The customer builds canteen equipment and sells it through dealers. Canteens can't find wok cooks, so he wants a floor-standing stir-fry robot: an induction wok station that loads, seasons, stirs and empties itself to a recipe. He expects 200 a year.

**Cooking**
- Batches run from 0.2 to 3 kg, on a surface at up to 300 °C, stirred at 45 turns a minute or more. Caked food can hold a stirring tool with 180 N.
- Each recipe draws on four ingredient charges (up to 1.5 kg and 2.5 litres each), three powders (650 ml each), eight sauces (2 litres each), a starch slurry and water.
- The thickest sauce is 2 Pa s. A 50 ml dose may take 40 s.
- The finished dish goes into a GN 1/1 pan, 530 x 325 x 100 mm, within 10 s.

**Site**
- Supply is 380 V three-phase with a 32 A five-pole connector, for 12 kW of heating. Water is G1/2 at 3 bar, and the waste hose is 32 mm.
- The place in the line is 1,300 mm wide with doors shut. The extraction canopy hangs at 2.0 m, and nothing may touch it in any position.
- It is wheeled in through an 850 mm doorway and weighs 250 kg at most.
- Short cooks load it: no ingredient container's rim above 1.65 m.

**Hygiene and safety**
- Steam, grease and salt all day, then a hand spray every evening. Stirring tools must come off without a spanner.
- One stop button ends heat and all powered motion. Overheating must be cut off even if the controller fails.

**Money**
- Works cost is to stay under 9,000 euros. The customer is a sheet-metal kitchen fabricator. He will spend 40,000 euros on tooling in total, and has two skilled welders.

# The design

**What the batch asks of the bowl**

Three kilos of loose food is about 5 litres, and it has to be thrown about, so I want far more room than that. A spherical bowl of 256 mm radius and 200 mm depth holds 24 litres and is 500 mm across. The small batch matters as much. 0.2 kg, say 0.3 litre, lies in a puddle 20 mm deep and 200 mm across, so a tool must run through the very bottom.

The wok is spun from 3 mm 430 stainless, which is magnetic and so heats by induction. 430 spreads heat poorly, and evenness over the coil has to be tested.

Emptying means tilting. At 120° the wall beside the pouring lip slopes down at 44°. The rim swings no lower than 744 mm. The basin floor is at 560 mm, so a 100 mm pan has 80 mm of air above it, on a flat of 622 x 428 mm.

**Four things that want the same air**

Ingredients, powders, sauces and stirrer all have to reach one bowl. A carousel above the wok would be simple to program. However, the stirrer must rise before the wok tilts, and its tools then reach 1,195 + 354 + 250 = 1.8 m. Anything loaded from above that breaks the 1.65 m limit, and only 200 mm is left under the canopy.

So each function gets a side. A column on the right carries the ingredient boxes on its deck, with rims at 1.47 m. Powders stand on the left, and sauces come through the column wall. The arm pivots in the rear right corner and points at the wok at 45°, because the tipper needs the space straight across from the column.

I also consider a bearing on each side of the wok. It would put a second wet bearing into the powder housing and ask the welders to line up two walls. I take one side only. Wok unit and food, estimated at 30 kg, hang 320 mm from the front bearing, and the bearings stand 92 mm apart: 294 N x 412/92 = 1.3 kN. That is light work for a 50 mm bore bearing, which carries over 10 kN at rest.

**Scraping steel at 300 °C**

Silicone lips last to about 200 °C and PTFE to about 260 °C, so neither will do for a lip that rubs on the hot bowl. I use combs of 0.3 mm spring stainless, eight fingers on the wall scraper and six on the floor blade. The cold bowl presses them back by 2 mm. Hot, the bowl grows by about 256 x 11e-6 x 280 = 0.8 mm, so they still bear. A finger 30 mm wide and 25 mm long gives 2.5 N/mm, hence 5 N each and 70 N in all. On the 354 mm arm that lifts with at most 25 N m, against an estimated 29 N m of arm weight, so the lips alone don't raise the arm. Caked food also pushes the slanted scraper up; whether worm and brake hold the arm down then has to be worked out. An eccentric stop trims the tools' height.

The floor blade's lip covers from the bottom to 38° and the scraper's from 30° to 75°, near the rim where powder lands. A bent 12 mm rod sweeps just below the rim. A small paddle on a planet gear, 18 teeth round a fixed 36, turns the food over.

Scraper, floor blade and rod each have two flats that carry the turning load into the drum, and a sprung plunger only retains them. The paddle has a thumb screw.

**Drives**

- *Stir:* 180 N at the scraper's middle, 191 mm out, is 34 N m. The 200 W motor through 54.5:1 gives 31 N m continuously and 60 at peak, at 54 turns a minute. It clears a lump but can't push one all day.
- *A jam:* 60 N m at the head means 314 N at the scraper's middle, but 590 N at the floor blade's, 102 mm out. About the pivot that makes 60 + 590 x 0.354 = 269 N m. Two 8 mm dowels, 53 mm apart, see about 101 MPa in shear. The push also acts 249 mm below the lift shaft, which adds 147 N m at right angles, so the 30 mm shaft with its 12 mm bore bends at about 119 MPa. 304 yields at 205, so a jam doesn't bend it for good; whether many jams crack it at its shoulder or keyseat has to be tested. A hand in the open bowl would meet the same 590 N. Wok and tipper need a guard whose switch cuts the drives through the safety relay. That need is missed: how the guard clears the raised arm and the canopy, and what it costs, has to be worked out.
- *Tilt:* if the 27 kg wok unit hung a full 200 mm below its axis it would need 53 N m, and food adds 8. The drive gives 100 at 30°/s.
- *Lift:* 40 N m against the estimated 29, at 45°/s.
- *Box tipper:* 1.9 kg at 164 mm is 3 N m, against 25. It is oversized because it shares the lift's 100 W braked motor, which saves a stocked type.
- *Box tray:* a 2 N m stepper on a 15 mm pinion radius gives about 130 N at peak, to move about 10 kg.

Tilt and lift use bought worm gearboxes at 300:1 with braked motors, so neither sinks when power goes.

**Sauce, powder and steam**

Nine peristaltic pumps serve eight canisters and the starch bottle. Through the longest canister hose, about 0.8 m of 6 mm bore, 95 ml/min of the thickest sauce needs 0.8 bar, close to all there is. A 50 ml dose then takes 32 s. Fixed 1.5 mm jets throw it at 0.9 m/s or more, enough to reach the bowl.

Augers feed the powders. Their steel spouts stop short of the tilting rim, and slit silicone caps bridge the rest, shut out steam and give way to a finger.

**Making 200 a year for 9,000 euros**

The frame is 40 mm square 304 tube on four 80 mm legs, skinned with 1.2 and 1.5 mm 304 sheet, laser-cut and folded: the customer's own trade, with no tooling. The doors are 430, which is cheaper and sees less water. Moulds go only to boxes, hoppers and hopper lids, at 600 to 800 pieces a year each. The arm's cover is sand-cast A356 with 5 mm walls and 2° of draft, since a die-casting tool would eat the budget. Gearboxes, motors, pumps and inverter are bought.

**Keeping water from 380 V**

Most of the electrics sit on one plate in the column. Sauce hoses climb in a welded duct with a gasketed lid and a drain. The wok's seven leads pass through a 20 mm bore in the tilt shaft and the stirrer's through the lift shaft. Neither turns more than 140°, so no slip rings are needed.

A safety relay drops heater, drives, pumps, augers, water and cooling fans. Fans left running would cool the hot coil, but the brief ends all powered motion, and in a power cut the coil has to do without its blower anyway. Fans, water valve and augers draw 1.1 + 0.25 + 1.5 = 2.85 A from the relay's last contact, so its fuse is set to 4 A. A separate limiter with its own thermocouple opens the heater's contactor at 315 °C.

**Building and servicing**

The body is welded first. Then come water and pumps, tilt cartridge and wok, dosers, the bench-built arm, the feeder and the electrics. The tilt gearbox goes in after the electrics because it stands in front of them. Covers and doors are last. For service, the side cover comes off by 18 screws, and all nine pumps come out on one plate.

**Check against the brief**

- Batch and stirring speed: the bowl holds 24 litres and the stirrer turns at 54 a minute, met. 300 °C and even heating: to be tested.
- 180 N on a tool: met on the wall scraper for short pushes only, since 34 N m, with the lips' own drag on top, exceeds the continuous 31. The bent rod misses it: 180 N at its end, 210 mm from its stem, twists the stem's flats at about 160 MPa, and 304 yields in shear at about 118. It must become a 16 mm rod like the scraper's. Floor blade and paddle are to be tested.
- Charges: boxes hold 3 litres to the brim, hoppers over 650 ml and canisters about 2.5 litres, met.
- Thick sauce: 32 s from the farthest canister by calculation, to be tested. It is the weakest dosing case.
- Emptying: 2 s to lift and 4 s to tilt, plus ramps, leave under 4 s for the food to slide out; to be tested. The pan fits, but has to be tipped by about 10° to pass between the basin's 700 mm lip and the level wok. Full, it could slop hot sauce over the cook's hands, so the controller holds the wok at 120° until the cook confirms on the screen that the pan is out. Drawn against the lip and lifted level to 700 mm, the pan has its far edge 37 + 325 = 362 mm from the front and 800 mm up, where the tipped wok hangs no lower than about 890 mm.
- Supply: 12 kW draws 18.2 A. Both DC supplies at full load add 5.5 A to one phase, close to the 25 A breaker before the supplies' own losses and the inverter's losses and power factor. If these take it past 25 A, breaker and filter must go up a size; the contactor carries only the inverter. The connector fits; full load is to be tested. Water and waste connections, G1/2 and 32 mm: met.
- Width 1,152 mm of 1,300 including stop button and raised hood, depth 766 mm including the inlet plug for the 850 mm doorway, highest point 1.8 m of 2.0, container rim 1.47 m of 1.65: all met without the guard, which has to keep within the same limits.
- Mass: estimated at between 195 and 222 kg. Under 250 either way without the guard, for which at least 28 kg is left; to be weighed.
- Tools off without a spanner: met.
- Stop and independent cut-off: provided, to be tested. A stop also halts the coil's blower, so whether the coil stands the heat of a wok at 300 °C without it is to be tested too. Evening spray, and steam, grease and salt all day: to be tested; if salt pits the 430 doors, they must be 304.
- Works cost and tooling: not costed; parts, hours and moulds have to be priced against the 9,000 and 40,000 euros. The 430 doors, the sand casting, the three moulds and the shared motor serve them.

The model that follows still has no guard, and I won't release it until it has one.

design.py (build123d, millimetres) builds the pieces and their assembly, and ends with product, the parts list, where each made piece names the folder of its shop programs. Its other words: bodies: what moves as one, the first standing still; joins: how the copies of a body hold; joints: a tree, each at 0 in the pose drawn; after: joints that move first; stops: copies that meet at the end of a range; couples: gears, screws, belts and cables; cables: drawn only; order: each copy with the way it comes from, and how far; show: about six seconds of the product at work; comes_out: pulls right out; planet: wheels on a carrier; bends: pressed aside as the other moves; yearly: how many are made in a year; spec: the ratings, loads, sizes and flows of such a product; turn: leaves its place by turning; aside: pushed off its place meanwhile; drives: what moves each axis; tools: tool points with their payload; unit: two parts of one bought reducer or screw. Part 1 of 7:

FILE: design.py
"""Floor-standing stir-fry robot: tilting induction wok, planetary stirrer, box feeder, powder and sauce dosing."""

import math
from functools import cache

from build123d import *


# Stock gauges, and the inside bend radius of each
SKIN, SHEET, P2, P3, P5, P6, P8, P10, P13, P19 = 1.21, 1.52, 1.9, 3.04, 4.76, 6.35, 7.94, 9.53, 12.7, 19.05
BEND_R = {SKIN: 1.6, SHEET: 1.6, P2: 2, P6: 12}
PITCH = {3: 0.5, 4: 0.7, 5: 0.8, 6: 1, 8: 1.25}
CLEAR = {3: 3.4, 4: 4.5, 5: 5.5, 6: 6.6, 8: 9}
CLINCH = {3: (4.2, 6.3, 1.5), 4: (5.4, 7.9, 2), 6: (8.7, 11, 4)}  # self-clinching nuts: hole, body, height
RIVET_NUT = (6, 11)  # M4: hole, length
KEY = {14: (5, 5, 3), 16: (5, 5, 3), 20: (6, 6, 3.5), 25: (8, 7, 4), 30: (8, 7, 4), 35: (10, 8, 5)}  # DIN 6885: width, height, depth in the shaft

# Body: x to the right, y to the rear, origin under the front left corner
WIDTH, DEPTH, BASE_Z = 950, 710, 150
COLUMN_X, COLUMN_TOP, COLUMN_KNEE, COLUMN_LEAN, BAND_Z = 672, 1255, 857, 90, 822
APRON_Z, LIP_Z, LIP_W, APRON_END, RETURN = 603, 700, 35, 698, 24
WALL_W, WALL_STEP_Y = 50, 250
BACK_STEPS = ((535, 485), (670, 716))  # y of each recess in the back, and its top
BACK_Y, SPLASH_Y, SPLASH_TOP = 760, 700, 1112
BASIN_Z, BASIN_FOLDS, DRAIN_AT, DRAIN_D = 560, ((465, 560), (490, 603), (699.1, 745)), (300, 190), 52  # a GN 1/1 pan stands level under the pouring lip
PULL_AT, PULL_CUT = (576, 595), (58, 22)
TUBE, TUBE_WALL, TUBE_R, FRAME_Y = 40, 2, 3, 26  # welded frame
LEFT_POST_Y, POST_Y = (350, 510), (150, DEPTH - SKIN - TUBE / 2)
LEG, CASTER_H, CASTER_PITCH = 80, 80, 58
CHEEK_END = 138  # the right side: a fixed cheek and a service cover
COLUMN_IN, RIGHT_IN, REAR_IN = COLUMN_X + SHEET, WIDTH - SKIN, DEPTH - SKIN
FLOOR_Z, DECK_IN = BASE_Z + TUBE + SKIN, COLUMN_TOP - SHEET
FRONT_RAIL_Y = FRAME_Y + TUBE / 2
RAIL_Z, TOP_RAIL_Z = BASE_Z + TUBE / 2, DECK_IN - TUBE / 2
POST_HOLES_Z, RAIL_HOLES_Y, COVER_HOLE = tuple(range(220, 1230, 168)), (330, 510), 5  # the service cover's screws
TAPE_W, TAPE_T, TAPE_GAP, TAPE_IN = 10, 3, 2, 5  # foam tape under cover and hatch; washers hold the gap, so it is squeezed by a third
COVER_X, COVER_TOP, DRIP_GAP, DRIP_DROP = RIGHT_IN + TAPE_GAP, COLUMN_TOP - 5, 0.5, 15  # the deck folds down over the cover's top edge
FACE_ANGLE = math.degrees(math.atan2(COLUMN_TOP - COLUMN_KNEE, COLUMN_LEAN))

# Doors
DOOR_T, DOOR_PIVOT, DOOR_Z, DOOR_SWINGS = 20, 11, BASE_Z + 1.6, (203, 116, 203)
DOOR_W, NARROW_DOOR_W, PULL_H, DOOR_GAP = 346, 249, 38, 2
DOOR_H, NARROW_DOOR_H = APRON_Z - DOOR_GAP - PULL_H - DOOR_Z, BAND_Z - DOOR_GAP - PULL_H - DOOR_Z
PIVOT_Y, PIVOT_X = DOOR_T / 2, (12, 685, 938)
PULL_SCREW_IN, HINGE_SCREWS = 60, (95, 135)
CATCH, CATCH_EARS, CATCH_DROP, CATCH_PITCH, CATCH_PLATE = (24, 12), 17, 19, 54, (104, 45)  # behind the pulls

# Screen, measured along the leaning face from the knee
GLASS, GLASS_T, GLASS_AT = (251, 380), 3, 202
LCD, LCD_AT, LCD_BODY = (157, 247), 234, (181, 271)
READOUT, READOUT_AT = (70, 34), (18, 56)

# Powder unit
HOUSING_X, HOUSING_Z, HOUSING_TOP, HOUSING_R = -165, 825, 1410, 12
SHELF_Z, NOTCH_X, MOTOR_WALL, PARTITION_Y = 1134, (-79, -133), (-97, 1226), 572
NICHE_X, NICHE_Z, NICHE_Y, BOTTLE_AT = (-126, 12), (842, 1066), 390, (-45, 312)
HATCH_X, HATCH_Y, HATCH_Z = HOUSING_X - TAPE_GAP, (256, 756), (845, 1380)
HATCH_SCREWS = ((505, 1362), (505, 860), (292, 1281), (292, 936), (742, 1281), (742, 936))
HOOD_AXIS, HOOD_OPEN, HOOD_END, HINGE_Y, HINGE_PITCH = (-135, 1418), 106, 570, (330, 499), 36
HINGE_DROP, HINGE_HOLES = HOOD_AXIS[1] - HOUSING_TOP, (-9, 16)
HOOD_TOP_X = 38
HOOD_PULL_AT = (310, 110)  # y, and height above the hood's foot
DOSER_Y, AUGER_Z = (295, 385, 475), 1200
DOSER_X, DOSER_L, DOSER_W, DOSER_Z, DOSER_BORE = MOTOR_WALL[0], 117, 60, (-16, 24), 16
INLET_X, NECK, NECK_DEPTH = 51, 36, 14
AUGER_PILOT, AUGER_PCD, AUGER_START, HUB_PLAY = (22, 4), 28, 4, 0.2  # each doser is centred on its motor's pilot, so the hub runs true in its bore
DOSER_STUD_Y, DOSER_EAR, DOSER_NOTCH, STAND_GAP = 24, 8, (22, 15), 1  # it is clamped to the motor's wall by two ears, and clears the stand
SPOUT_D, SPOUT_SEAT, SPOUT_L, SPOUT_SET_X = 20, 20, (87, 72), 109  # the steel ends 25 short of the tilting rim; a soft cap makes up the length
SPOUT_GROOVE, CAP_GRIP, CAP_NOSE, CAP_WALL, CAP_CLAMP = (18.8, 7, 3), 12, 24, 1.5, (7, 0.6)  # groove: diameter, far edge from the spout's end, width; clamp: width, thickness
HOOD_SWITCH_AT, HOOD_SWITCH, HOOD_SWITCH_PITCH = (0, 1180), (36, 26, 13), 22  # x, z behind the partition
STAND_X, STAND_Y, STAND_SCREW = (-82, 45), (254, 516), (-71, 1152)
HOPPER_WALL, HOPPER_ROWS = 2.2, ((0, NECK - 0.6, NECK - 0.6, 8), (16, NECK, NECK, 8), (90, 103, 57, 10), (190, 108, 62, 10))  # height, length, width, corner
HOPPER_Z, LID_SKIRT = AUGER_Z + DOSER_Z[1] - NECK_DEPTH, 12
AUGER_HUB, CORE_SEAT, COIL_D, COIL_WIRE, COIL_PITCH, COIL_TURNS = 30, 8, 12, 2.5, 12, (12.25, 11)  # each auger runs to the end of its steel spout

# Wok unit: origin in the middle of the rim's top
WOK_AT, WOK_DEPTH, WOK_SPHERE, WOK_T, RIM_R = (340, 385, 1118), 200, 256, P3, 272  # a bowl 500 across
RIM_SEAL_T, RIM_GAP, RIM_SCREW_R, RIM_SCREWS, WOK_CORNER = 2.5, 2, 265, 6, 6  # spacers hold the gap, so the seal is squeezed by a fifth
SHELL_R, BAND_END, SHELL_KNEES, SHELL_FLOOR_R, SHELL_DEPTH = 257, -182, ((247, -218), (257, -188)), 128, 348
TILT_Z, TILT_RANGE = 1030, (-20, 120)
HUB_D, HUB_FACE, HUB_L, HUB_PCD = 110, 246, 36, 90
CRADLE_H, CRADLE_ARC, HUB_EARTH_AT = 140, 150, (-29, -6.5)
COIL_R, COIL_ANGLE, COIL_FEET_R, COIL_FEET_Z, BLOWER_PITCH = (271, 287), 42, 105, -228, 82.5
PROBE_ANGLE = 22  # the controller's probe and the limiter's lie opposite each other in the middle of the heated ring, where the wok is hottest
WINDING_SENSOR_ANGLE = 32
BAFFLE_Z, THROAT, DIVIDER_BAY = -312, (89, 85, 15), 52  # water trap over the shell's floor
SHAFT_LEADS = {"coil 1": (-4.2, 0, 6.5), "coil 2": (4.2, 0, 6.5), "earth": (0, 6.5, 4), "probe": (2, -7, 3), "blower": (-2, -7, 3),
               "limiter": (-5, 6, 3), "winding": (5, 6, 3)}  # in the tilt shaft: y, z, diameter
LEAD_SEAL_Z = (18, 28)
SPHERE_Z = WOK_SPHERE - WOK_DEPTH
BAND_TOP = -WOK_T - RIM_GAP

# Bearing cartridges of tilt and lift with their worm gearboxes; z runs from the nose into the column
TILT = dict(nose=640, length=120, body=110, flange=(COLUMN_IN + P10 - 640, 54, 150), pcd=130, bearing=(50, 80, 16), shoulder=12, seal=(58, 72, 8), groove=(47, 2),
            tail=35, bore=20, start=-22, collar=-4, end=271, key=90, centres=63, half=70, over=39, width=92, adapter=P8, worm=28, bolt=8, bolts=(-57, 90, 57),
            cam=(130, 60, 46), travel=TILT_RANGE, trip=1, clip=1.5)
LIFT = dict(nose=60, length=134, body=58, flange=(116 + P6, 134, 88), pcd=72, bearing=(30, 47, 9), shoulder=10, seal=(35, 42, 7), groove=(28.6, 1.5),
            tail=25, bore=12, start=-60, collar=-16, end=222, key=63, centres=-40, half=48, over=30, width=68, adapter=P6, worm=18, bolt=6, bolts=(39, -61, 39),
            cam=(135, 42, 30), travel=(-90, 0), trip=-1.5, clip=1.2)
# cam: its direction, radius of the buffers, radius of the switches; trip: how many degrees past each end of the travel its edge reaches a switch
AXES = {"tilt": TILT, "lift": LIFT}
ADAPTER_PCD, SENSOR_GAP, CAM_T, CAM_PLAY, CAM_HALF, BUFFER_D, PILLAR, STOP_THROW = 95, 24, P10, 0.06, 18, 18, (12, 7), 0.6
SWITCH_GAP = 0.8  # proximity switches of 2 mm range sense stainless steel surely to 1.1; each is set by its thread
ENCODER_EARS, ENCODER_SCREW_Z, KEY_ANGLE = 41, 17.5, 270
MOTOR_FRAME, MOTOR_PCD, MOTOR_SHAFT, MOTOR_FLANGE, STAGE_L = 60, 70, 14, 8, 55  # 60 mm servo flange
MOTOR_L = {"tilt": 140, "braked": 105, "stir": 88}
CUBE, CUBE_PITCH = 62, 46  # right-angle planetary gearbox

# Arm: origin on the lift axis, x toward the wok, y along the axis toward the column
ARM_AT, ARM_HEADING, LIFT_RANGE = (590, 635, 1195), 225, (0, 90)
ARM_L = math.dist(ARM_AT[:2], WOK_AT[:2])
ARM_HALF, ARM_BOTTOM, ARM_WALL, ARM_TAIL = 56, -57, 5, -55
ARM_FLOOR = ARM_BOTTOM + P8
ARM_TOP, ARM_ROUND, ARM_DRAFT = 63, 36, 2
COVER_BOSSES, ARM_CORNER = ((-45, 28), (-45, -28), (60, 46), (60, -46), (190, 46), (190, -46), (315, 46), (315, -46)), 6
BLOCK_W, BLOCK_Y, BLOCK_H, BLOCK_FOOT, BLOCK_SET_Y = 60, (-4, 44), 77, 26, 22  # it clears the cover's cast inside by 4
BLOCK_SCREWS, BLOCK_WASHER = tuple((x, y) for y in (-32, 0, 32) for x in (21, -21)), (12, 6.4, 1.5)
BLOCK_DOWELS, DOWEL = ((21, 16), (-21, -16)), (8, 20)  # they take the scraper's moment about the block, 171 N m at a jam, at 65 MPa
DOWEL_SEAT, DOWEL_HOLE = 14.5, (DOWEL[0] + 0.02, 6)  # tight in the block, a slip fit in the plate; both holes are blind, so no dowel can drop out
ARM_GASKET_W, SLOT_SEAL_T, SLOT_SQUEEZE = 7, 10, 1.2
LIFT_LEADS, LIFT_POTTING = {"stir": (-2, 7), "park": (3.6, 3)}, (2, 22)  # in the lift shaft: z, diameter; from its end
POST_HALF, POST_Z, POST_FACE, POST_R = 32, (-85, 55), 58.6, 24
WALL_S = (COLUMN_X - ARM_AT[0]) * math.sqrt(2)  # where the lift axis passes the column wall
BRACKET_S, BRACKET_BACK, BRACKET_HALF = LIFT["nose"] + LIFT["flange"][0] - P6, 65, 52

# Stirring head: origin on the stir axis, at the height of the lift axis
STIR_POSE, BELT_CENTRES, PULLEY_TEETH, PULLEY_Z, BELT_PITCH = 180, 103.5, (22, 30), (14, 40), 8  # Poly Chain GT 8M-416
BELT_W, BELT_TAKE_UP, BELT_SLOT = 21, 3, 5.8
HEAD_TOP, HEAD_SEATS, HEAD_D, HEAD_FLANGE, HEAD_PCD, CAP_PCD, HEAD_PILOT, SUN_SEAT = 4, (-42, -8), 58, 94, 82, 50, 70, 27
SUN_TEETH, PLANET_TEETH, GEAR_Z, BACKLASH, HALL_R = 36, 18, (-81, -69), 0.08, 41
PLANET_R = (SUN_TEETH + PLANET_TEETH) / 2
DRUM_D, DRUM_Z, DRUM_FLOOR, DRUM_ROOM, DRUM_SEAL = 90, (-128, -58), -85, 84, (HEAD_PILOT, 85, 8)
PLANET_SEATS, HOLDER_END, HOLDER_PIN, PADDLE_PIN, TOOL_SOCKET, TOOL_PIN = (-115, -93), -168, -136, -157, -103, -115
RETAINERS = ((-18.5, PLANET_R), (18.5, PLANET_R))
SPHERE_IN_HEAD = WOK_AT[2] + SPHERE_Z - ARM_AT[2]
BLADE_GAP, LIP_BITE, LIP_T = 6, 2, 0.3  # the blade runs clear of the bowl; a lip of spring stainless spans the gap, and the cold bowl presses its tips back by the bite
LIP_BACK, KEEPER_W, LIP_SCREWS = 12, 11, 4  # lip and keeper start so far behind the blade's edge
LIP_KNEE, LIP_BEND_R, LIP_FINGER = 1.5, 1.6, 25.5  # its fingers turn forward so far beyond that edge; their bend radius and length
LIP_SLIT, LIP_RELIEF, LIP_TIP_R, LIP_CORNER = 0.8, 1.5, 60, 1.5  # each slit ends in a round hole under the keeper
# A blade lies in a plane through its centre of curvature; it spans so many degrees to both sides of its stem, and is twisted out of the upright.
# fingers: how many its lip has; flare: how much the tip of the uppermost is widened toward the rim
SCRAPER = dict(drop=0, radius=WOK_SPHERE - BLADE_GAP, height=30, root=15, t=P5, polar=50, twist=40, span=(-24, 31), rod=16, fingers=8, flare=16)  # scrapes the wall up to the rim, where the powders land
FLOOR_BLADE = dict(drop=0, radius=WOK_SPHERE - BLADE_GAP, height=22, root=15, t=P5, polar=24, twist=15, span=(-30, 15), rod=16, fingers=6, flare=0)  # its tips run through the bottom of the bowl
PADDLE = dict(drop=95, radius=110, height=20, root=10, t=P5, polar=0, twist=0, span=(-30, 30), rod=12)  # a 20 mm dice passes between it and the floor blade
ROD_R, ROD_KNEE, WIPER_D, PIN_HOLE = 24, -156, 12, 5.2
FLATS, FLATS_END, SOCKET_PLAY, SOCKET_R = {16: 12, 12: 10}, DRUM_Z[0] - 0.5, 0.1, 3.2  # two flats on each stem carry its turning moment into a slot in the drum
PLUNGER_THREAD, PLUNGER_L, PLUNGER_PIN = 10, 11.5, (5, 6)  # M10 x 1; its pin only keeps the tool from dropping out
WIPER_PATH = ((PLANET_R, TOOL_SOCKET), (PLANET_R, ROD_KNEE), (205, ROD_KNEE), (237, -87))
TOOLS = {"scraper": (0, SCRAPER["rod"]), "floor": (180, FLOOR_BLADE["rod"]), "wiper": (270, WIPER_D)}  # sockets in the drum: direction, rod
LIPPED = {"scraper": SCRAPER, "floor": FLOOR_BLADE}

# Box feeder on the column
FEEDER_X, FEEDER_Y, FEEDER_Z = (COLUMN_X, 915), (178, REAR_IN), COLUMN_TOP + P5
MID_RAIL_Y = 315
FEEDER_SCREWS = tuple((x, y) for x in (745, 890) for y in (MID_RAIL_Y, POST_Y[1]))
TOWER_X, TOWER_Y, TOWER_W, TOWER_LEAN, TOWER_ABOVE = 712, (185, 285), 70, 23, 49
TIP_Z, TIP_RANGE = 1346, (0, 135)
TIP_X = TOWER_X - (TIP_Z - FEEDER_Z) * math.tan(math.radians(TOWER_LEAN))
GRIP_HUB_D, GRIP_HUB_Y, GRIP_SPAN = 46, (290, 407), 32
TIP_STOP_DROP, TIP_STOP_REACH, TIP_CAM_Z, TIP_SWITCH_X, TIP_PORT, TIP_PORT_D = 30, 42, 9, 28, (760, 287), 10  # the tipper's rest and home switch
STATION_Y, BOX_PITCH, BOXES = WOK_AT[1], 107, 4
FINGER_Y = (STATION_Y - GRIP_SPAN / 2, STATION_Y + GRIP_SPAN / 2 - P5)  # half a pitch on, the fingers stand between two ears and every box lifts out
INDEX_RANGE = (-2 * BOX_PITCH, BOX_PITCH)
BOX_X, BOX_H, BOX_WALL, BOX_FOOT, BOX_MOUTH = 839, 175, 2.5, (-88, 88, 92), (-133, 99, 103)  # left, right, width
EAR_X, EAR_T, EAR_W, EAR_UP, EAR_DOWN, EAR_PLAY = -145, 4, 68, 8, 34, 1.2
EAR_RIB_Y, EAR_RIB_H, EAR_TAPER, HOOK_LEAD = 26, 25, 1.3, 1.2
BOX_R, BOX_KEY_R, NEST_PLAY = 12, 30, (2, 2.5, 1.2)  # corners; the rounder right-hand ones of the foot; play to the left, right and sides
RAIL_X, RAIL_Y, RAIL_SCREW_PITCH, BLOCK_AT = 820, (236, 696), (23, 40), (478.5, 553.5)  # MGW15 profile rail
SLIDE_H, SLIDE_L, SLIDE_HOLES = 16, 55, (45, 20)
TRAY_X, TRAY_Z = (742, 936), FEEDER_Z + SLIDE_H + P13
TRAY_Y = (STATION_Y - 1.5 * BOX_PITCH, STATION_Y + 2.5 * BOX_PITCH)
NEST_SCREWS = tuple((x, STATION_Y + k * BOX_PITCH) for x in (760, 915) for k in (-0.5, 0.5, 1.5))
INDEX_MODULE, INDEX_TEETH, PINION_X, RACK_W, RACK_H, RACK_L = 1.5, 20, 880, 14, 12, 400
RACK_PITCH_X = PINION_X - INDEX_MODULE * INDEX_TEETH / 2
RACK_SCREWS, STEPPER_PITCH, HOME_AT = (-140, -45, 150), 47.14, (770, 655)

# Sauces and water
NOZZLE_BLOCK, NOZZLE_CORNER, NOZZLE_T, NOZZLE_AT, NOZZLE_D, NOZZLE_L, NOZZLE_TAPER = (104, 55), 4, P19, (288, 1178), 8, 29, 5
NOZZLE_SEAT, NOZZLE_BORE, FITTING, FITTING_THREAD, FITTING_SINK, NOZZLE_WINDOW = 4, 4, (14, 16), 6, 10, (90, 36)
# A dose needs 0.4 to 0.8 m/s to reach the bowl and stays in it up to 4.2. The pumps dose by time, at 100 to 400 ml/min, which leaves the sauce jet at 0.9 to 3.8 m/s, thick or thin,
# and end with a short suck-back; the water's 1 l/min leaves its jet at 3.4 m/s. Through 0.7 m of the hose's 6 mm bore a pump draws 110 ml/min of a 2 Pa s sauce.
SAUCE_JET, WATER_JET, JET_L, WATER_NOZZLE, HOSE_D, HOSE_BORE, HOSE_BEND = 1.5, 2.5, 2, 8, 8, 6, 25
NOZZLES = tuple((NOZZLE_AT[0] + 8 * (k - 4.5), NOZZLE_AT[1] + (10 if k % 2 else -10)) for k in range(10))
NOZZLE_SCREWS = tuple((NOZZLE_AT[0] + y, NOZZLE_AT[1] + z) for y in (-40, 40) for z in (-23, 23))
PUMPS, PUMP_EARS = tuple((y, z) for y in (240, 330, 420) for z in (260, 350, 440)), 31
PUMP_WINDOW, PUMP_PLATE, PUMP_X = (256, 236), (300, 270), COLUMN_X - P2
PUMP_PLATE_SCREWS = tuple((PUMPS[4][0] + y, PUMPS[4][1] + z) for y in (-140, 140) for z in (-125, 0, 125))
TANKS = tuple((x, y) for y in (170, 350) for x in (115, 225, 385, 495))
TUBE_PORTS, DUCT_DRAIN_AT, DUCT_DRAIN_L, DRIP_CUP_AT = ((232, 526), (274, 526)), (253, 502), 16, (608, 105)
HOSE_PLATE, HOSE_WINDOW, HOSE_PLATE_SCREWS = (189, 317, 490, 555), (210, 296, 499, 546), tuple((y, z) for y in (197, 309) for z in (500, 545))  # at the duct's foot: y, y, z, z
DUCT_LID, DUCT_WINDOW, DUCT_STUDS = (206, 299, 916, 1169), (222, 283, 933, 1152), tuple((y, z) for y in (213.5, 291.5) for z in range(924, 1162, 79))
GASKET_T, GASKET_GAP = 1.5, 1.2  # silicone sheet, and what it is squeezed to
DUCT_X, DUCT_Y, DUCT_Z, DUCT_JOG = 708, (205, 300, 342), (498, 1206), (1125, 1150)  # the hoses' duct; y of its front, and of its back below and above the jog
WIRE_PORT, HOUSING_PORT, NICHE_PORT, GROMMET_HOLE = (590, 640), (25, 590), (-45, 1040), 30
INLET_AT, OUTLET_AT, OUTLET_HOLE, TAP_AT, GUN_AT = (130, 400), (DRAIN_AT[0], 300), 44, (25, 728), (24, 222, 817)
SPATULA_Y, SPATULA_TOP, MAGNET_Z, MAGNET_H = 120, 1230, (1050, 1180), 10

# Electrics
PANEL_X, PANEL_Y, PANEL_Z, PANEL_PORT = COLUMN_IN + TUBE, (174, 665), (205, 905), (540, 690)
PANEL_SCREWS, TAB = tuple((y, z) for y in (POST_Y[0] + 37, POST_Y[1] - 37) for z in (240, 880)), 32
PANEL_FACE = PANEL_X + P3
INVERTER_AT, INVERTER, INVERTER_PITCH = (440, 355), (380, 240, 130), (340, 260)
DIN_RAILS, DIN_H = {"power": (420, 590, 480), "drive": (508, 790, 304)}, 7.5  # EN 60715 TS35: y, z, length
DEVICES = {"Terminal block": ("power", 640, 40, 60, 60, 4), "Breaker": ("power", 582, 72, 86, 70, 4), "Mains filter": ("power", 512, 58, 124, 90, 5),
           "Contactor": ("power", 455, 45, 80, 90, 5), "Drive supply": ("power", 368, 110, 125, 150, 6), "Control supply": ("power", 274, 63, 125, 114, 5),
           "Safety relay": ("power", 222, 23, 100, 114, 4), "Fuse block": ("power", 196, 24, 90, 100, 4),
           "Drive contactor": ("drive", 381, 45, 80, 90, 4)}  # rail, y, width, height, depth, clamps in a row
DRIVER_Y, DRIVER, END_CLAMP = tuple(range(433, 634, 50)), (40, 130, 100, 4), (7.5, 46, 35)
EARTH_BAR_AT, EARTH_BAR, EARTH_WAYS, EARTH_PITCH, EARTH_BAR_SCREWS = (604, 510), (112, 8, 15), 12, 7.5, 102  # length, width, height; a clamp for each core
LIMITER_AT, LIMITER = (80, 865), (48, 45, 90)  # in the side cheek, where it is reset without opening anything: bezel, body, depth
CONTROLLER_AT, CONTROLLER, DOSER_BOARD_AT, DOSER_BOARD = (265, 790), (160, 100), (660, 1040), (100, 80)
CONTROLLER_PLUGS = {name: (x + 14 * k, y) for x, y, names in (
    (-52.5, 42, ("screen", "tilt back", "tilt over", "lift up", "lift down", "drive bus", "pump bus", "dosing", "water")),
    (-59.5, -42, ("fan 1", "fan 2", "stop", "24 V", "home", "park", "encoder", "probe", "blower")),
    (70, 6, ("tip",)), (70, -8, ("limiter",))) for k, name in enumerate(names)}
DOSING_PLUGS = {"bus": (0, -32), "hood": (30, -32), **{f"auger {k + 1}": (26 - 26 * k, 32) for k in range(len(DOSER_Y))}}
BOARD_T, BOARD_INSET, STANDOFF_L = 1.6, 5, 12
FAN_PITCH, MIDDLE_X = 105, (COLUMN_X + WIDTH) / 2
FANS = ((778, INVERTER_AT[1]), (MIDDLE_X, 1040))  # x, z; the lower one blows into the inverter's heat sink
MAINS_AT, MAINS_PITCH, ISOLATOR_AT, EARTH_AT, COVER_EARTH_AT, PANEL_EARTH_AT = (860, 500), 60, (860, 620), (770, 480), (636, 660), (645, 484)
BACK_VENT, FLOOR_VENT, VENT_HOLE, GRILLE, GRILLE_FLANGE = (MIDDLE_X, 815), (MIDDLE_X, 240), 114, (125, 12), 4
STOP_AT, RESET_AT, BUTTON_HOLE = (95, 930), (100, 1010), 22.3


# ---- Sketches


def polar(r, angle, centre=(0, 0)):
    return centre[0] + r * math.cos(math.radians(angle)), centre[1] + r * math.sin(math.radians(angle))


def ring_of(count, r, start=0):
    return [polar(r, start + 360 * k / count) for k in range(count)]


def corners(w, h=None, centre=(0, 0)):
    return [(centre[0] + i * w / 2, centre[1] + j * (h or w) / 2) for i in (-1, 1) for j in (-1, 1)]


def outline(points):
    """A closed outline through points (u, v), or (u, v, r) for a rounded corner."""
    spots, ends = [Vector(p[0], p[1]) for p in points], []
    for k, p in enumerate(points):
        at, r = spots[k], p[2] if len(p) > 2 else 0
        back, ahead = (spots[k - 1] - at).normalized(), (spots[(k + 1) % len(spots)] - at).normalized()
        half = math.radians(back.get_angle(ahead)) / 2
        reach = r / math.tan(half)
        ends.append((at + back * reach, at + (back + ahead).normalized() * (r / math.sin(half) - r) if r else None, at + ahead * reach))
    with BuildSketch() as sketch:
        with BuildLine():
            for k, (start, middle, end) in enumerate(ends):
                if (start - ends[k - 1][2]).length > 1e-6:
                    Line(ends[k - 1][2], start)
                if middle:
                    ThreePointArc(start, middle, end)
        make_face()
    return sketch.sketch


def strip(points, t):
    """Section of a folded sheet: one face runs through points, the metal lies to its left. A third number is an inside radius."""
    spots = [Vector(p[0], p[1]) for p in points]
    ways = [(b - a).normalized() for a, b in zip(spots, spots[1:])]
    near, far = [], []
    for k, at in enumerate(spots):
        before, after = ways[max(k - 1, 0)], ways[min(k, len(ways) - 1)]
        mean = (before + after).normalized()
        other = at + Vector(-mean.Y, mean.X) * (t / mean.dot(after))
        turn, r = before.cross(after).Z, points[k][2] if len(points[k]) > 2 else BEND_R.get(t, 0)
        radii = (0, 0) if abs(turn) < 1e-9 else (r + t, r) if turn > 0 else (r, r + t)
        near.append((at.X, at.Y, radii[0]))
        far.append((other.X, other.Y, radii[1]))
    return outline(near + far[::-1])


def rect(u0, u1, v0, v1, r=0):
    return outline([(u0, v0, r), (u1, v0, r), (u1, v1, r), (u0, v1, r)])


def pane(w, h, centre=(0, 0), r=0):
    return rect(centre[0] - w / 2, centre[0] + w / 2, centre[1] - h / 2, centre[1] + h / 2, r)


def discs(d, *centres):
    with BuildSketch() as sketch:
        with Locations(*(centres or [(0, 0)])):
            Circle(d / 2)
    return sketch.sketch


def oval(half_w, half_h, centre):
    with BuildSketch() as sketch:
        with Locations(centre):
            Ellipse(half_w, half_h)
    return sketch.sketch


def annulus(outer, inner):
    with BuildSketch() as sketch:
        Circle(outer / 2)
        Circle(inner / 2, mode=Mode.SUBTRACT)
    return sketch.sketch


def hexagon(across_flats):
    return outline(ring_of(6, across_flats / math.sqrt(3)))


def slot(start, end, w):
    """A round-ended slot of overall length end - start, along v."""
    return rect(-w / 2, w / 2, start, end, w / 2)


def tube_section(w, h=None):
    with BuildSketch() as sketch:
        RectangleRounded(w, h or w, TUBE_R)
        RectangleRounded(w - 2 * TUBE_WALL, (h or w) - 2 * TUBE_WALL, TUBE_R - TUBE_WALL, mode=Mode.SUBTRACT)
    return sketch.sketch


def keyway(d, angle=0, play=0):
    """The hub's keyway for a shaft of d."""
    w, h, depth = KEY[d]
    return Rot(0, 0, angle) * rect(0, d / 2 + h - depth + 0.3, -(w + play) / 2, (w + play) / 2)


def gear_section(module, teeth):
    """Involute teeth, 20 degrees, with a tooth on +x."""
    pitch = module * teeth / 2
    base, root, tip = pitch * math.cos(math.radians(20)), pitch - 1.25 * module, pitch + module
    involute = lambda r: math.degrees(math.tan(a := math.acos(min(base / r, 1))) - a)
    half = lambda r: 90 / teeth - math.degrees(BACKLASH / 2 / pitch) + involute(pitch) - involute(r)
    foot = max(base, root)
    with BuildSketch() as sketch:
        with BuildLine():
            for k in range(teeth):
                at = 360 * k / teeth
                for side in (-1, 1):
                    ThreePointArc(*(polar(r, at + side * half(r)) for r in (foot, (foot + tip) / 2, tip)))
                    if root < foot:
                        Line(polar(root, at + side * half(foot)), polar(foot, at + side * half(foot)))
                ThreePointArc(polar(tip, at - half(tip)), polar(tip, at), polar(tip, at + half(tip)))
                ThreePointArc(polar(root, at + half(foot)), polar(root, at + 180 / teeth), polar(root, at + 360 / teeth - half(foot)))
        make_face()
    return sketch.sketch


def chamfered(profile):
    """A turned profile (r, z), or (r, z, chamfer), with its chamfers as points."""
    points = []
    for k, p in enumerate(profile):
        at = Vector(p[0], p[1])
        beside = [Vector(*profile[i % len(profile)][:2]) for i in (k - 1, k + 1)]
        points += [at + (q - at).normalized() * p[2] for q in beside] if len(p) > 2 else [at]
    return [(p.X, p.Y) for p in points]


# ---- Features, used inside BuildPart. Sketches across x are (y, z), across y (x, z), across z (x, y).


def pad(axis, a, b, sketch, mode=Mode.ADD):
    low, high = sorted((a, b))
    plane = {"x": Plane.YZ.offset(low), "y": Plane.XZ.offset(-high), "z": Plane.XY.offset(low)}[axis]
    extrude(plane * sketch, high - low, dir=plane.z_dir, mode=mode)


def cut(axis, a, b, sketch):
    pad(axis, a, b, sketch, Mode.SUBTRACT)


def holes(axis, a, b, d, centres):
    cut(axis, a, b, discs(d, *centres))


def blind_threads(axis, face, depth, d, centres):
    """Tapped holes from face; depth has the sign of the way in. The core runs three pitches on."""
    holes(axis, face, face + depth, d, centres)
    holes(axis, face, face + depth + math.copysign(3 * PITCH[d], depth), d - PITCH[d], centres)


def countersinks(face, way, d, centres, through):
    """Holes along z for ISO 10642 screws; way is the sign of the way in."""
    holes("z", face, face + way * through, CLEAR[d], centres)
    with Locations(*[Location((*c, face), (0 if way > 0 else 180, 0, 0)) for c in centres]):
        Cone(1.12 * d, CLEAR[d] / 2, 1.12 * d - CLEAR[d] / 2, align=(Align.CENTER, Align.CENTER, Align.MIN), mode=Mode.SUBTRACT)


def turned(profile, mode=Mode.ADD):
    revolve(Plane.XZ * outline(chamfered(profile)), Axis.Z, mode=mode)


def lofted(rows, mode=Mode.ADD, ruled=True):
    loft([Plane.XY.offset(z) * sketch for z, sketch in rows], ruled=ruled, mode=mode)


def bent_rod(points, d):
    """Round rod along points (x, z), with bends of ROD_R."""
    with BuildLine(Plane.XZ) as path:
        FilletPolyline(*points, radius=ROD_R)
    line = path.wire()
    sweep(Plane(line @ 0, z_dir=line % 0) * discs(d), line)


def frame(origin, z, x=None):
    return Location(Plane(origin, z_dir=z, x_dir=x) if x else Plane(origin, z_dir=z))


X, Y, Z, NX, NY, NZ = (1, 0, 0), (0, 1, 0), (0, 0, 1), (-1, 0, 0), (0, -1, 0), (0, 0, -1)
FLIP = Rot(180, 0, 0)
FACE = Pos(MIDDLE_X, 0, COLUMN_KNEE) * Rot(FACE_ANGLE, 0, 0)  # the leaning face of the column


# ---- Standard parts


@cache
def make_cap_screw(d, length):
    head = {3: 5.5, 4: 7, 5: 8.5, 6: 10, 8: 13}[d]
    with BuildPart() as part:
        turned([(0, -length), (d / 2, -length, 0.1 * d), (d / 2, 0), (head / 2, 0), (head / 2, d, 0.08 * d), (0, d)])
        cut("z", 0.45 * d, d, hexagon({3: 2.5, 4: 3, 5: 4, 6: 5, 8: 6}[d]))
    return part.part


@cache
def make_button_screw(d, length):
    head, h = {3: 5.7, 4: 7.6, 5: 9.5, 6: 10.5, 8: 14}[d] / 2, 0.55 * d
    with BuildPart() as part:
        turned([(0, -length), (d / 2, -length, 0.1 * d), (d / 2, 0), (head, 0), (head, 0.15 * h), (0.8 * head, 0.6 * h), (0.45 * head, h), (0, h)])
        cut("z", 0.3 * h, h, hexagon({3: 2, 4: 2.5, 5: 3, 6: 4, 8: 5}[d]))
    return part.part


@cache
def make_flat_screw(d, length):
    with BuildPart() as part:
        turned([(0, -length), (d / 2, -length, 0.1 * d), (d / 2, -0.62 * d), (1.12 * d, 0), (0, 0)])
        cut("z", -0.45 * d, 0, hexagon({4: 2.5, 5: 3, 6: 4}[d]))
    return part.part


@cache
def make_hex_bolt(d, length):
    with BuildPart() as part:
        turned([(0, -length), (d / 2, -length, 0.1 * d), (d / 2, 0), (0, 0)])
        pad("z", 0, {4: 2.8, 6: 4}[d], hexagon({4: 7, 6: 10}[d]))
    return part.part


@cache
def make_thumb_screw(length):
    """DIN 464 M5."""
    with BuildPart() as part:
        turned([(0, -length), (2.5, -length, 0.5), (2.5, 0), (5, 0), (5, 7.5), (10, 7.5, 0.4), (10, 11.5, 0.4), (0, 11.5)])
    return part.part


@cache
def make_set_screw(d, length):
    with BuildPart() as part:
        turned([(0, -length), (d / 2, -length, 0.12 * d), (d / 2, 0), (0, 0)])
        cut("z", -0.39 * length, 0, hexagon(d / 2))
    return part.part


@cache
def make_ring(outer, inner, length):
    """Washers, sleeves and lengths of tube."""
    with BuildPart() as part:
        pad("z", 0, length, annulus(outer, inner))
    return part.part


@cache
def make_pin(d, length):
    with BuildPart() as part:
        turned([(0, 0), (d / 2, 0, 0.1 * d), (d / 2, length, 0.1 * d), (0, length)])
    return part.part


@cache
def make_nut(d, across_flats, h):
    with BuildPart() as part:
        pad("z", 0, h, hexagon(across_flats))
        holes("z", 0, h, d, [(0, 0)])
    return part.part


@cache
def make_knurled_nut():
    """M4."""
    with BuildPart() as part:
        turned([(2, 0), (4, 0), (4, 5.2), (8, 5.2), (8, 9.2), (2, 9.2)])
    return part.part


@cache
def make_lock_nut():
    """ISO 10511 M4."""
    with BuildPart() as part:
        pad("z", 0, 3.2, hexagon(7))
        turned([(0, 3.2), (3.3, 3.2), (2.8, 5), (0, 5)])
        holes("z", 0, 5, 4, [(0, 0)])
    return part.part


@cache
def make_stud(d, length):
    """Self-clinching, with a flush head at z = 0."""
    with BuildPart() as part:
        turned([(0, 0), (d / 2, 0), (d / 2, length, 0.12 * d), (0, length)])
    return part.part


@cache
def make_clinch_nut(d):
    shank, body, h = CLINCH[d]
    with BuildPart() as part:
        turned([(d / 2, -0.9), (shank / 2, -0.9), (shank / 2, 0), (body / 2, 0), (body / 2, h), (d / 2, h)])
    return part.part


@cache
def make_rivet_nut():
    """Flush with the tube's face; the bead that setting throws up behind the wall is left out"""
    d, length = RIVET_NUT
    with BuildPart() as part:
        turned([(2, -length), (d / 2, -length, 0.3), (d / 2, 0), (2, 0)])
    return part.part


@cache
def make_bearing_ring(size, outer):
    bore, outside, width = size
    split = bore + 0.32 * (outside - bore)
    return make_ring(outside, split + 0.1, width) if outer else make_ring(split, bore, width)


@cache
def make_lip_seal(size):
    """DIN 3760; the open side is up."""
    shaft, seat, width = size[0] / 2, size[1] / 2, size[2]
    with BuildPart() as part:
        turned([(shaft + 0.6, 0), (seat, 0), (seat, width), (seat - 1.2, width), (seat - 1.2, 1.5), (shaft + 1.6, 1.5), (shaft + 1.2, width - 1), (shaft, width - 1), (shaft, width - 2)])
    return part.part


@cache
def make_circlip(groove, t):
    """DIN 471."""
    with BuildPart() as part:
        pad("z", 0, t, annulus(1.2 * groove, groove))
        cut("z", 0, t, outline([(0, 0), polar(groove, 82), polar(groove, 98)]))
    return part.part


@cache
def make_key(d, length, square=False):
    """DIN 6885 A, or B with square ends, as it sits in a shaft of d along z, on the -y side."""
    w, h, depth = KEY[d]
    with BuildPart() as part:
        pad("y", depth - d / 2, depth - h - d / 2, rect(-w / 2, w / 2, 0, length, 0 if square else w / 2))
    return part.part


def keyseat(d, start, length):
    cut("y", KEY[d][2] - d / 2, -d, slot(start, start + length, KEY[d][0]))


@cache
def make_grommet(t, hole=GROMMET_HOLE):
    r = hole / 2
    with BuildPart() as part:
        turned([(r - 3, -2), (r + 1.2, -2, 0.8), (r + 1.2, 0), (r, 0), (r, t), (r + 3, t), (r + 3, t + 2, 0.8), (r - 3, t + 2)])
    return part.part


# ---- Frame


def hinge_screw_places():
    return [(x + side * far, FRONT_RAIL_Y) for x, side in zip(PIVOT_X, (1, -1, -1)) for far in HINGE_SCREWS]


def make_front_rail():
    with BuildPart() as part:
        pad("x", SKIN, RIGHT_IN, tube_section(TUBE))
        holes("z", 0, -TUBE, RIVET_NUT[0], [(x, 0) for x, y in hinge_screw_places()])
    return part.part


@cache
def make_frame_tube(length, w=TUBE):
    with BuildPart() as part:
        pad("z", 0, length, tube_section(w))
    return part.part


def make_column_post():
    """All four are drilled alike; the right-hand pair takes the side cover's rivet nuts."""
    with BuildPart() as part:
        pad("z", 0, DECK_IN - FLOOR_Z, tube_section(TUBE))
        holes("x", 0, TUBE, RIVET_NUT[0], [(0, z - FLOOR_Z) for z in POST_HOLES_Z])
    return part.part


def make_cover_rail(start, length):
    """Above and below the side cover; it runs to the rear from start, and takes two of the cover's rivet nuts."""
    with BuildPart() as part:
        pad("z", 0, length, tube_section(TUBE))
        holes("x", 0, TUBE, RIVET_NUT[0], [(0, y - start) for y in RAIL_HOLES_Y])
    return part.part


def make_rail_cap():
    """Shuts the rear rail's end, where the cover's foam tape passes."""
    with BuildPart() as part:
        pad("z", -P2, 0, pane(TUBE - 2 * TUBE_WALL - 0.3, TUBE - 2 * TUBE_WALL - 0.3, r=TUBE_R - TUBE_WALL))
    return part.part


def make_deck_rail(start):
    """Carries the feeder; it runs from start to the right-hand posts."""
    with BuildPart() as part:
        pad("x", 0, RIGHT_IN - TUBE - start, tube_section(TUBE))
        holes("z", 0, TUBE, RIVET_NUT[0], [(x - start, 0) for x, y in FEEDER_SCREWS[::2]])
    return part.part


def make_panel_tab():
    """Stands out from a post and carries a corner of the mounting plate."""
    reach = PANEL_SCREWS[0][0] - POST_Y[0] - TUBE / 2
    with BuildPart() as part:
        pad("z", -P6, 0, outline([(-reach, -TAB / 2), (TAB / 2, -TAB / 2, 5), (TAB / 2, TAB / 2, 5), (-reach, TAB / 2)]))
        holes("z", -P6, 0, 5, [(0, 0)])
    return part.part


def make_caster_plate():
    with BuildPart() as part:
        pad("z", 0, P10, pane(LEG, LEG, r=TUBE_R))
        holes("z", 0, P10, 8, corners(CASTER_PITCH))
        holes("z", 0, P10, 12, [(0, 0)])  # vent
    return part.part


def make_caster():
    """Levelling caster. In use a thumb wheel lowers the pad and the wheel is idle; swivel, wheel and pad are drawn fixed"""
    with BuildPart() as part:
        pad("z", -5, 0, pane(76, 76, r=6))
        pad("z", -12, -5, discs(54))
        turned([(0, -12), (26, -12), (32, -24), (32, -58), (28, -64), (0, -64)])
        pad("x", -18, 18, outline([(0, -14), (30, -14, 10), (48, -40, 10), (48, -64, 6), (0, -64)]))
        cut("x", -13.5, 13.5, discs(54, (24, 25 - CASTER_H)))
        holes("x", -18, 18, 8, [(24, 25 - CASTER_H)])
        cut("y", -40, -18, rect(-16, 16, -44, -32, 2))
        pad("z", -43, -33, discs(34, (0, -16)))
        pad("z", -78, -64, discs(34, (0, -19)))
        holes("z", -5, 0, CLEAR[8], corners(CASTER_PITCH))
    return part.part


def make_caster_wheel():
    with BuildPart() as part:
        turned([(0, -18), (4, -18), (4, -13), (25, -13, 2), (25, 13, 2), (4, 13), (4, 18), (0, 18)])
    return part.part


def make_bearing_plate():
    """Stands between the left posts and carries tilt and lift."""
    front, rear, y, lift_y = POST_Y[0] + TUBE / 2, POST_Y[1] - TUBE / 2, WOK_AT[1], ARM_AT[1] - (COLUMN_IN + P10 / 2 - ARM_AT[0])
    with BuildPart() as part:
        pad("x", 0, P10, outline([(front, TILT_Z - 45), (y - 90, TILT_Z - 85, 20), (y + 90, TILT_Z - 85, 20), (rear, TILT_Z - 20), (rear, COLUMN_TOP - 5),
                                  (y + 75, COLUMN_TOP - 5, 5), (y + 75, TILT_Z + 85, 20), (y - 90, TILT_Z + 85, 20), (front, TILT_Z + 45)]))
        holes("x", 0, P10, TILT["body"] + 0.5, [(y, TILT_Z)])
        holes("x", 0, P10, 8, [polar(TILT["pcd"] / 2, 30 + 60 * k, (y, TILT_Z)) for k in range(6)])
        cut("x", 0, P10, pane(98, 64, (lift_y, ARM_AT[2]), 24))
        cut("x", 0, P10, rect(y + 115, rear - 35, TILT_Z + 5, TILT_Z + 85, 20))
    return part.part


def make_lift_bracket():
    """A folded angle that holds the lift cartridge at 45 degrees to the bearing plate."""
    meet = (COLUMN_IN + P10 - ARM_AT[0]) * math.sqrt(2)
    with BuildPart() as part:
        pad("z", -BRACKET_HALF, BRACKET_HALF, strip([(BRACKET_S - meet, BRACKET_S + P6), (-BRACKET_BACK, BRACKET_S + P6), (-BRACKET_BACK, meet - BRACKET_BACK + P6)], P6))
        holes("y", BRACKET_S, BRACKET_S + P6, LIFT["body"] + 0.5, [(0, 0)])
        holes("y", BRACKET_S, BRACKET_S + P6, 6, ring_of(4, LIFT["pcd"] / 2, 45))
    return part.part


# ---- Cabinet and column: sheets drawn from the body's origin


def vent_holes(axis, a, b, at, screw_hole):
    holes(axis, a, b, VENT_HOLE, [at])
    holes(axis, a, b, screw_hole, corners(FAN_PITCH, centre=at))


def make_floor():
    with BuildPart() as part:
        pad("z", FLOOR_Z - SKIN, FLOOR_Z, rect(SKIN, RIGHT_IN, FRAME_Y, REAR_IN))
        vent_holes("z", FLOOR_Z - SKIN, FLOOR_Z, FLOOR_VENT, CLINCH[4][0])  # the inverter's air leaves here
    return part.part


def back_line(top):
    (low_y, low_z), (high_y, high_z) = BACK_STEPS
    return [(low_y, FLOOR_Z), (low_y, low_z), (high_y, low_z), (high_y, high_z), (BACK_Y, high_z), (BACK_Y, top)]


def make_left_side():
    with BuildPart() as part:
        pad("x", 0, SKIN, outline([(FRAME_Y, BASE_Z), (DEPTH, BASE_Z), (DEPTH, FLOOR_Z), *back_line(HOUSING_Z), (WALL_STEP_Y, HOUSING_Z),
                                   (WALL_STEP_Y, LIP_Z), (0, LIP_Z, 3), (0, APRON_Z, 3), (FRAME_Y, APRON_Z)]))
        cut("x", 0, SKIN, pane(*PULL_CUT, PULL_AT, 3))
    return part.part


def make_back():
    y = BACK_STEPS[0][0]
    with BuildPart() as part:
        pad("x", SKIN, COLUMN_X, strip(back_line(SPLASH_TOP), SKIN))
        cut("y", BACK_Y - SKIN, BACK_Y, rect(0, WALL_W, HOUSING_Z, SPLASH_TOP))
        holes("y", y - SKIN, y, 21.5, [INLET_AT])  # G1/2 inlet
        holes("y", y - SKIN, y, OUTLET_HOLE, [OUTLET_AT])  # drain hose
    return part.part

def make_splash_wall():
    with BuildPart() as part:
        pad("x", WALL_W, COLUMN_X, strip([(BACK_Y - SKIN, SPLASH_TOP), (SPLASH_Y, SPLASH_TOP), (SPLASH_Y, BASIN_FOLDS[-1][1] - 8)], SKIN))
    return part.part


def make_basin():
    with BuildPart() as part:
        pad("x", WALL_W, COLUMN_X, strip([*BASIN_FOLDS[::-1], (LIP_W + SHEET, BASIN_Z), (LIP_W + SHEET, LIP_Z)], SHEET))
        holes("z", BASIN_Z - SHEET, BASIN_Z, DRAIN_D - 6, [DRAIN_AT])
    return part.part


def make_apron():
    with BuildPart() as part:
        pad("x", SKIN, APRON_END, strip([(LIP_W, LIP_Z), (0, LIP_Z), (0, APRON_Z), (RETURN, APRON_Z)], SHEET))
        holes("z", APRON_Z, APRON_Z + SHEET, 6.4, [(x, PIVOT_Y) for x in PIVOT_X[:2]])
    return part.part


def make_wall_liner():
    """The inner face of the hollow left wall."""
    (high_y, high_z), under = BACK_STEPS[1], [(y + 5, z - 7) for y, z in BASIN_FOLDS[:2]]
    with BuildPart() as part:
        pad("x", WALL_W - SKIN, WALL_W, outline([(LIP_W, under[0][1]), *under, (high_y - 5, high_z + SKIN), (BACK_Y - 4, high_z + SKIN), (BACK_Y - SKIN, high_z + 4),
                                                 (BACK_Y - SKIN, HOUSING_Z), (WALL_STEP_Y, HOUSING_Z), (WALL_STEP_Y, LIP_Z), (LIP_W, LIP_Z)]))
    return part.part


def make_wall_cap():
    with BuildPart() as part:
        pad("x", SKIN, WALL_W - SKIN, strip([(WALL_STEP_Y, HOUSING_Z), (WALL_STEP_Y, LIP_Z), (LIP_W, LIP_Z)], SKIN))
        holes("y", WALL_STEP_Y, WALL_STEP_Y + SKIN, 20.3, [TAP_AT])
    return part.part


def column_profile():
    r = BEND_R[SHEET] + SHEET
    return [(COLUMN_LEAN, COLUMN_TOP, r), (0, COLUMN_KNEE, r)]


def pump_screw_places():
    return [(y + side * PUMP_EARS, z) for y, z in PUMPS for side in (-1, 1)]


def wall_nut_places():
    return [*NOZZLE_SCREWS, *((SPATULA_Y, z) for z in MAGNET_Z)]


def make_column_wall():
    high_z, x0, x1 = BACK_STEPS[1][1], COLUMN_X, COLUMN_IN
    with BuildPart() as part:
        pad("x", x0, x1, outline([(LIP_W, FLOOR_Z), (DEPTH, FLOOR_Z), (DEPTH, high_z), (BACK_Y, high_z), (BACK_Y, SPLASH_TOP), (DEPTH, SPLASH_TOP),
                                  (DEPTH, COLUMN_TOP), *column_profile(), (0, LIP_Z), (LIP_W, LIP_Z)]))
        holes("x", x0, x1, TILT["body"] + 0.6, [(WOK_AT[1], TILT_Z)])
        cut("x", x0, x1, pane(85, 61, (ARM_AT[1] - (x0 + SHEET / 2 - ARM_AT[0]), ARM_AT[2]), 20))
        cut("x", x0, x1, pane(*NOZZLE_WINDOW, NOZZLE_AT, 4))
        holes("x", x0, x1, CLINCH[3][0], wall_nut_places())
        cut("x", x0, x1, pane(*PUMP_WINDOW, PUMPS[4], 6))
        holes("x", x0, x1, CLINCH[4][0], [*PUMP_PLATE_SCREWS, *HOSE_PLATE_SCREWS])
        cut("x", x0, x1, rect(*HOSE_WINDOW, 3))
        holes("x", x0, x1, GROMMET_HOLE, [WIRE_PORT])
    return part.part


DUCT_LINE = [(COLUMN_IN, DUCT_Z[1]), (DUCT_X - 24, DUCT_Z[1], BEND_R[SKIN]), (DUCT_X, DUCT_Z[1] - 24, BEND_R[SKIN]), (DUCT_X, DUCT_Z[0] + 8, BEND_R[SKIN]), (COLUMN_IN, DUCT_Z[0])]
DUCT_BACK_LINE = [(DUCT_Y[1], DUCT_Z[0] - 5), (DUCT_Y[1], DUCT_JOG[0]), (DUCT_Y[2], DUCT_JOG[1]), (DUCT_Y[2], DUCT_Z[1] + 5)]


def make_duct_cover():
    """Shuts the hoses and their fittings off from the electrics. It has a window under a lid at the top, and its floor falls to the hose plate."""
    with BuildPart() as part:
        pad("y", DUCT_Y[0], DUCT_Y[2], strip(DUCT_LINE, SKIN))
        cut("x", COLUMN_X, PANEL_X, outline([*DUCT_BACK_LINE[:3], (DUCT_Y[2], DUCT_Z[0] - 5)]))
        cut("x", DUCT_X, PANEL_X, rect(*DUCT_WINDOW, 8))
        holes("x", DUCT_X, PANEL_X, 4, DUCT_STUDS)
    return part.part
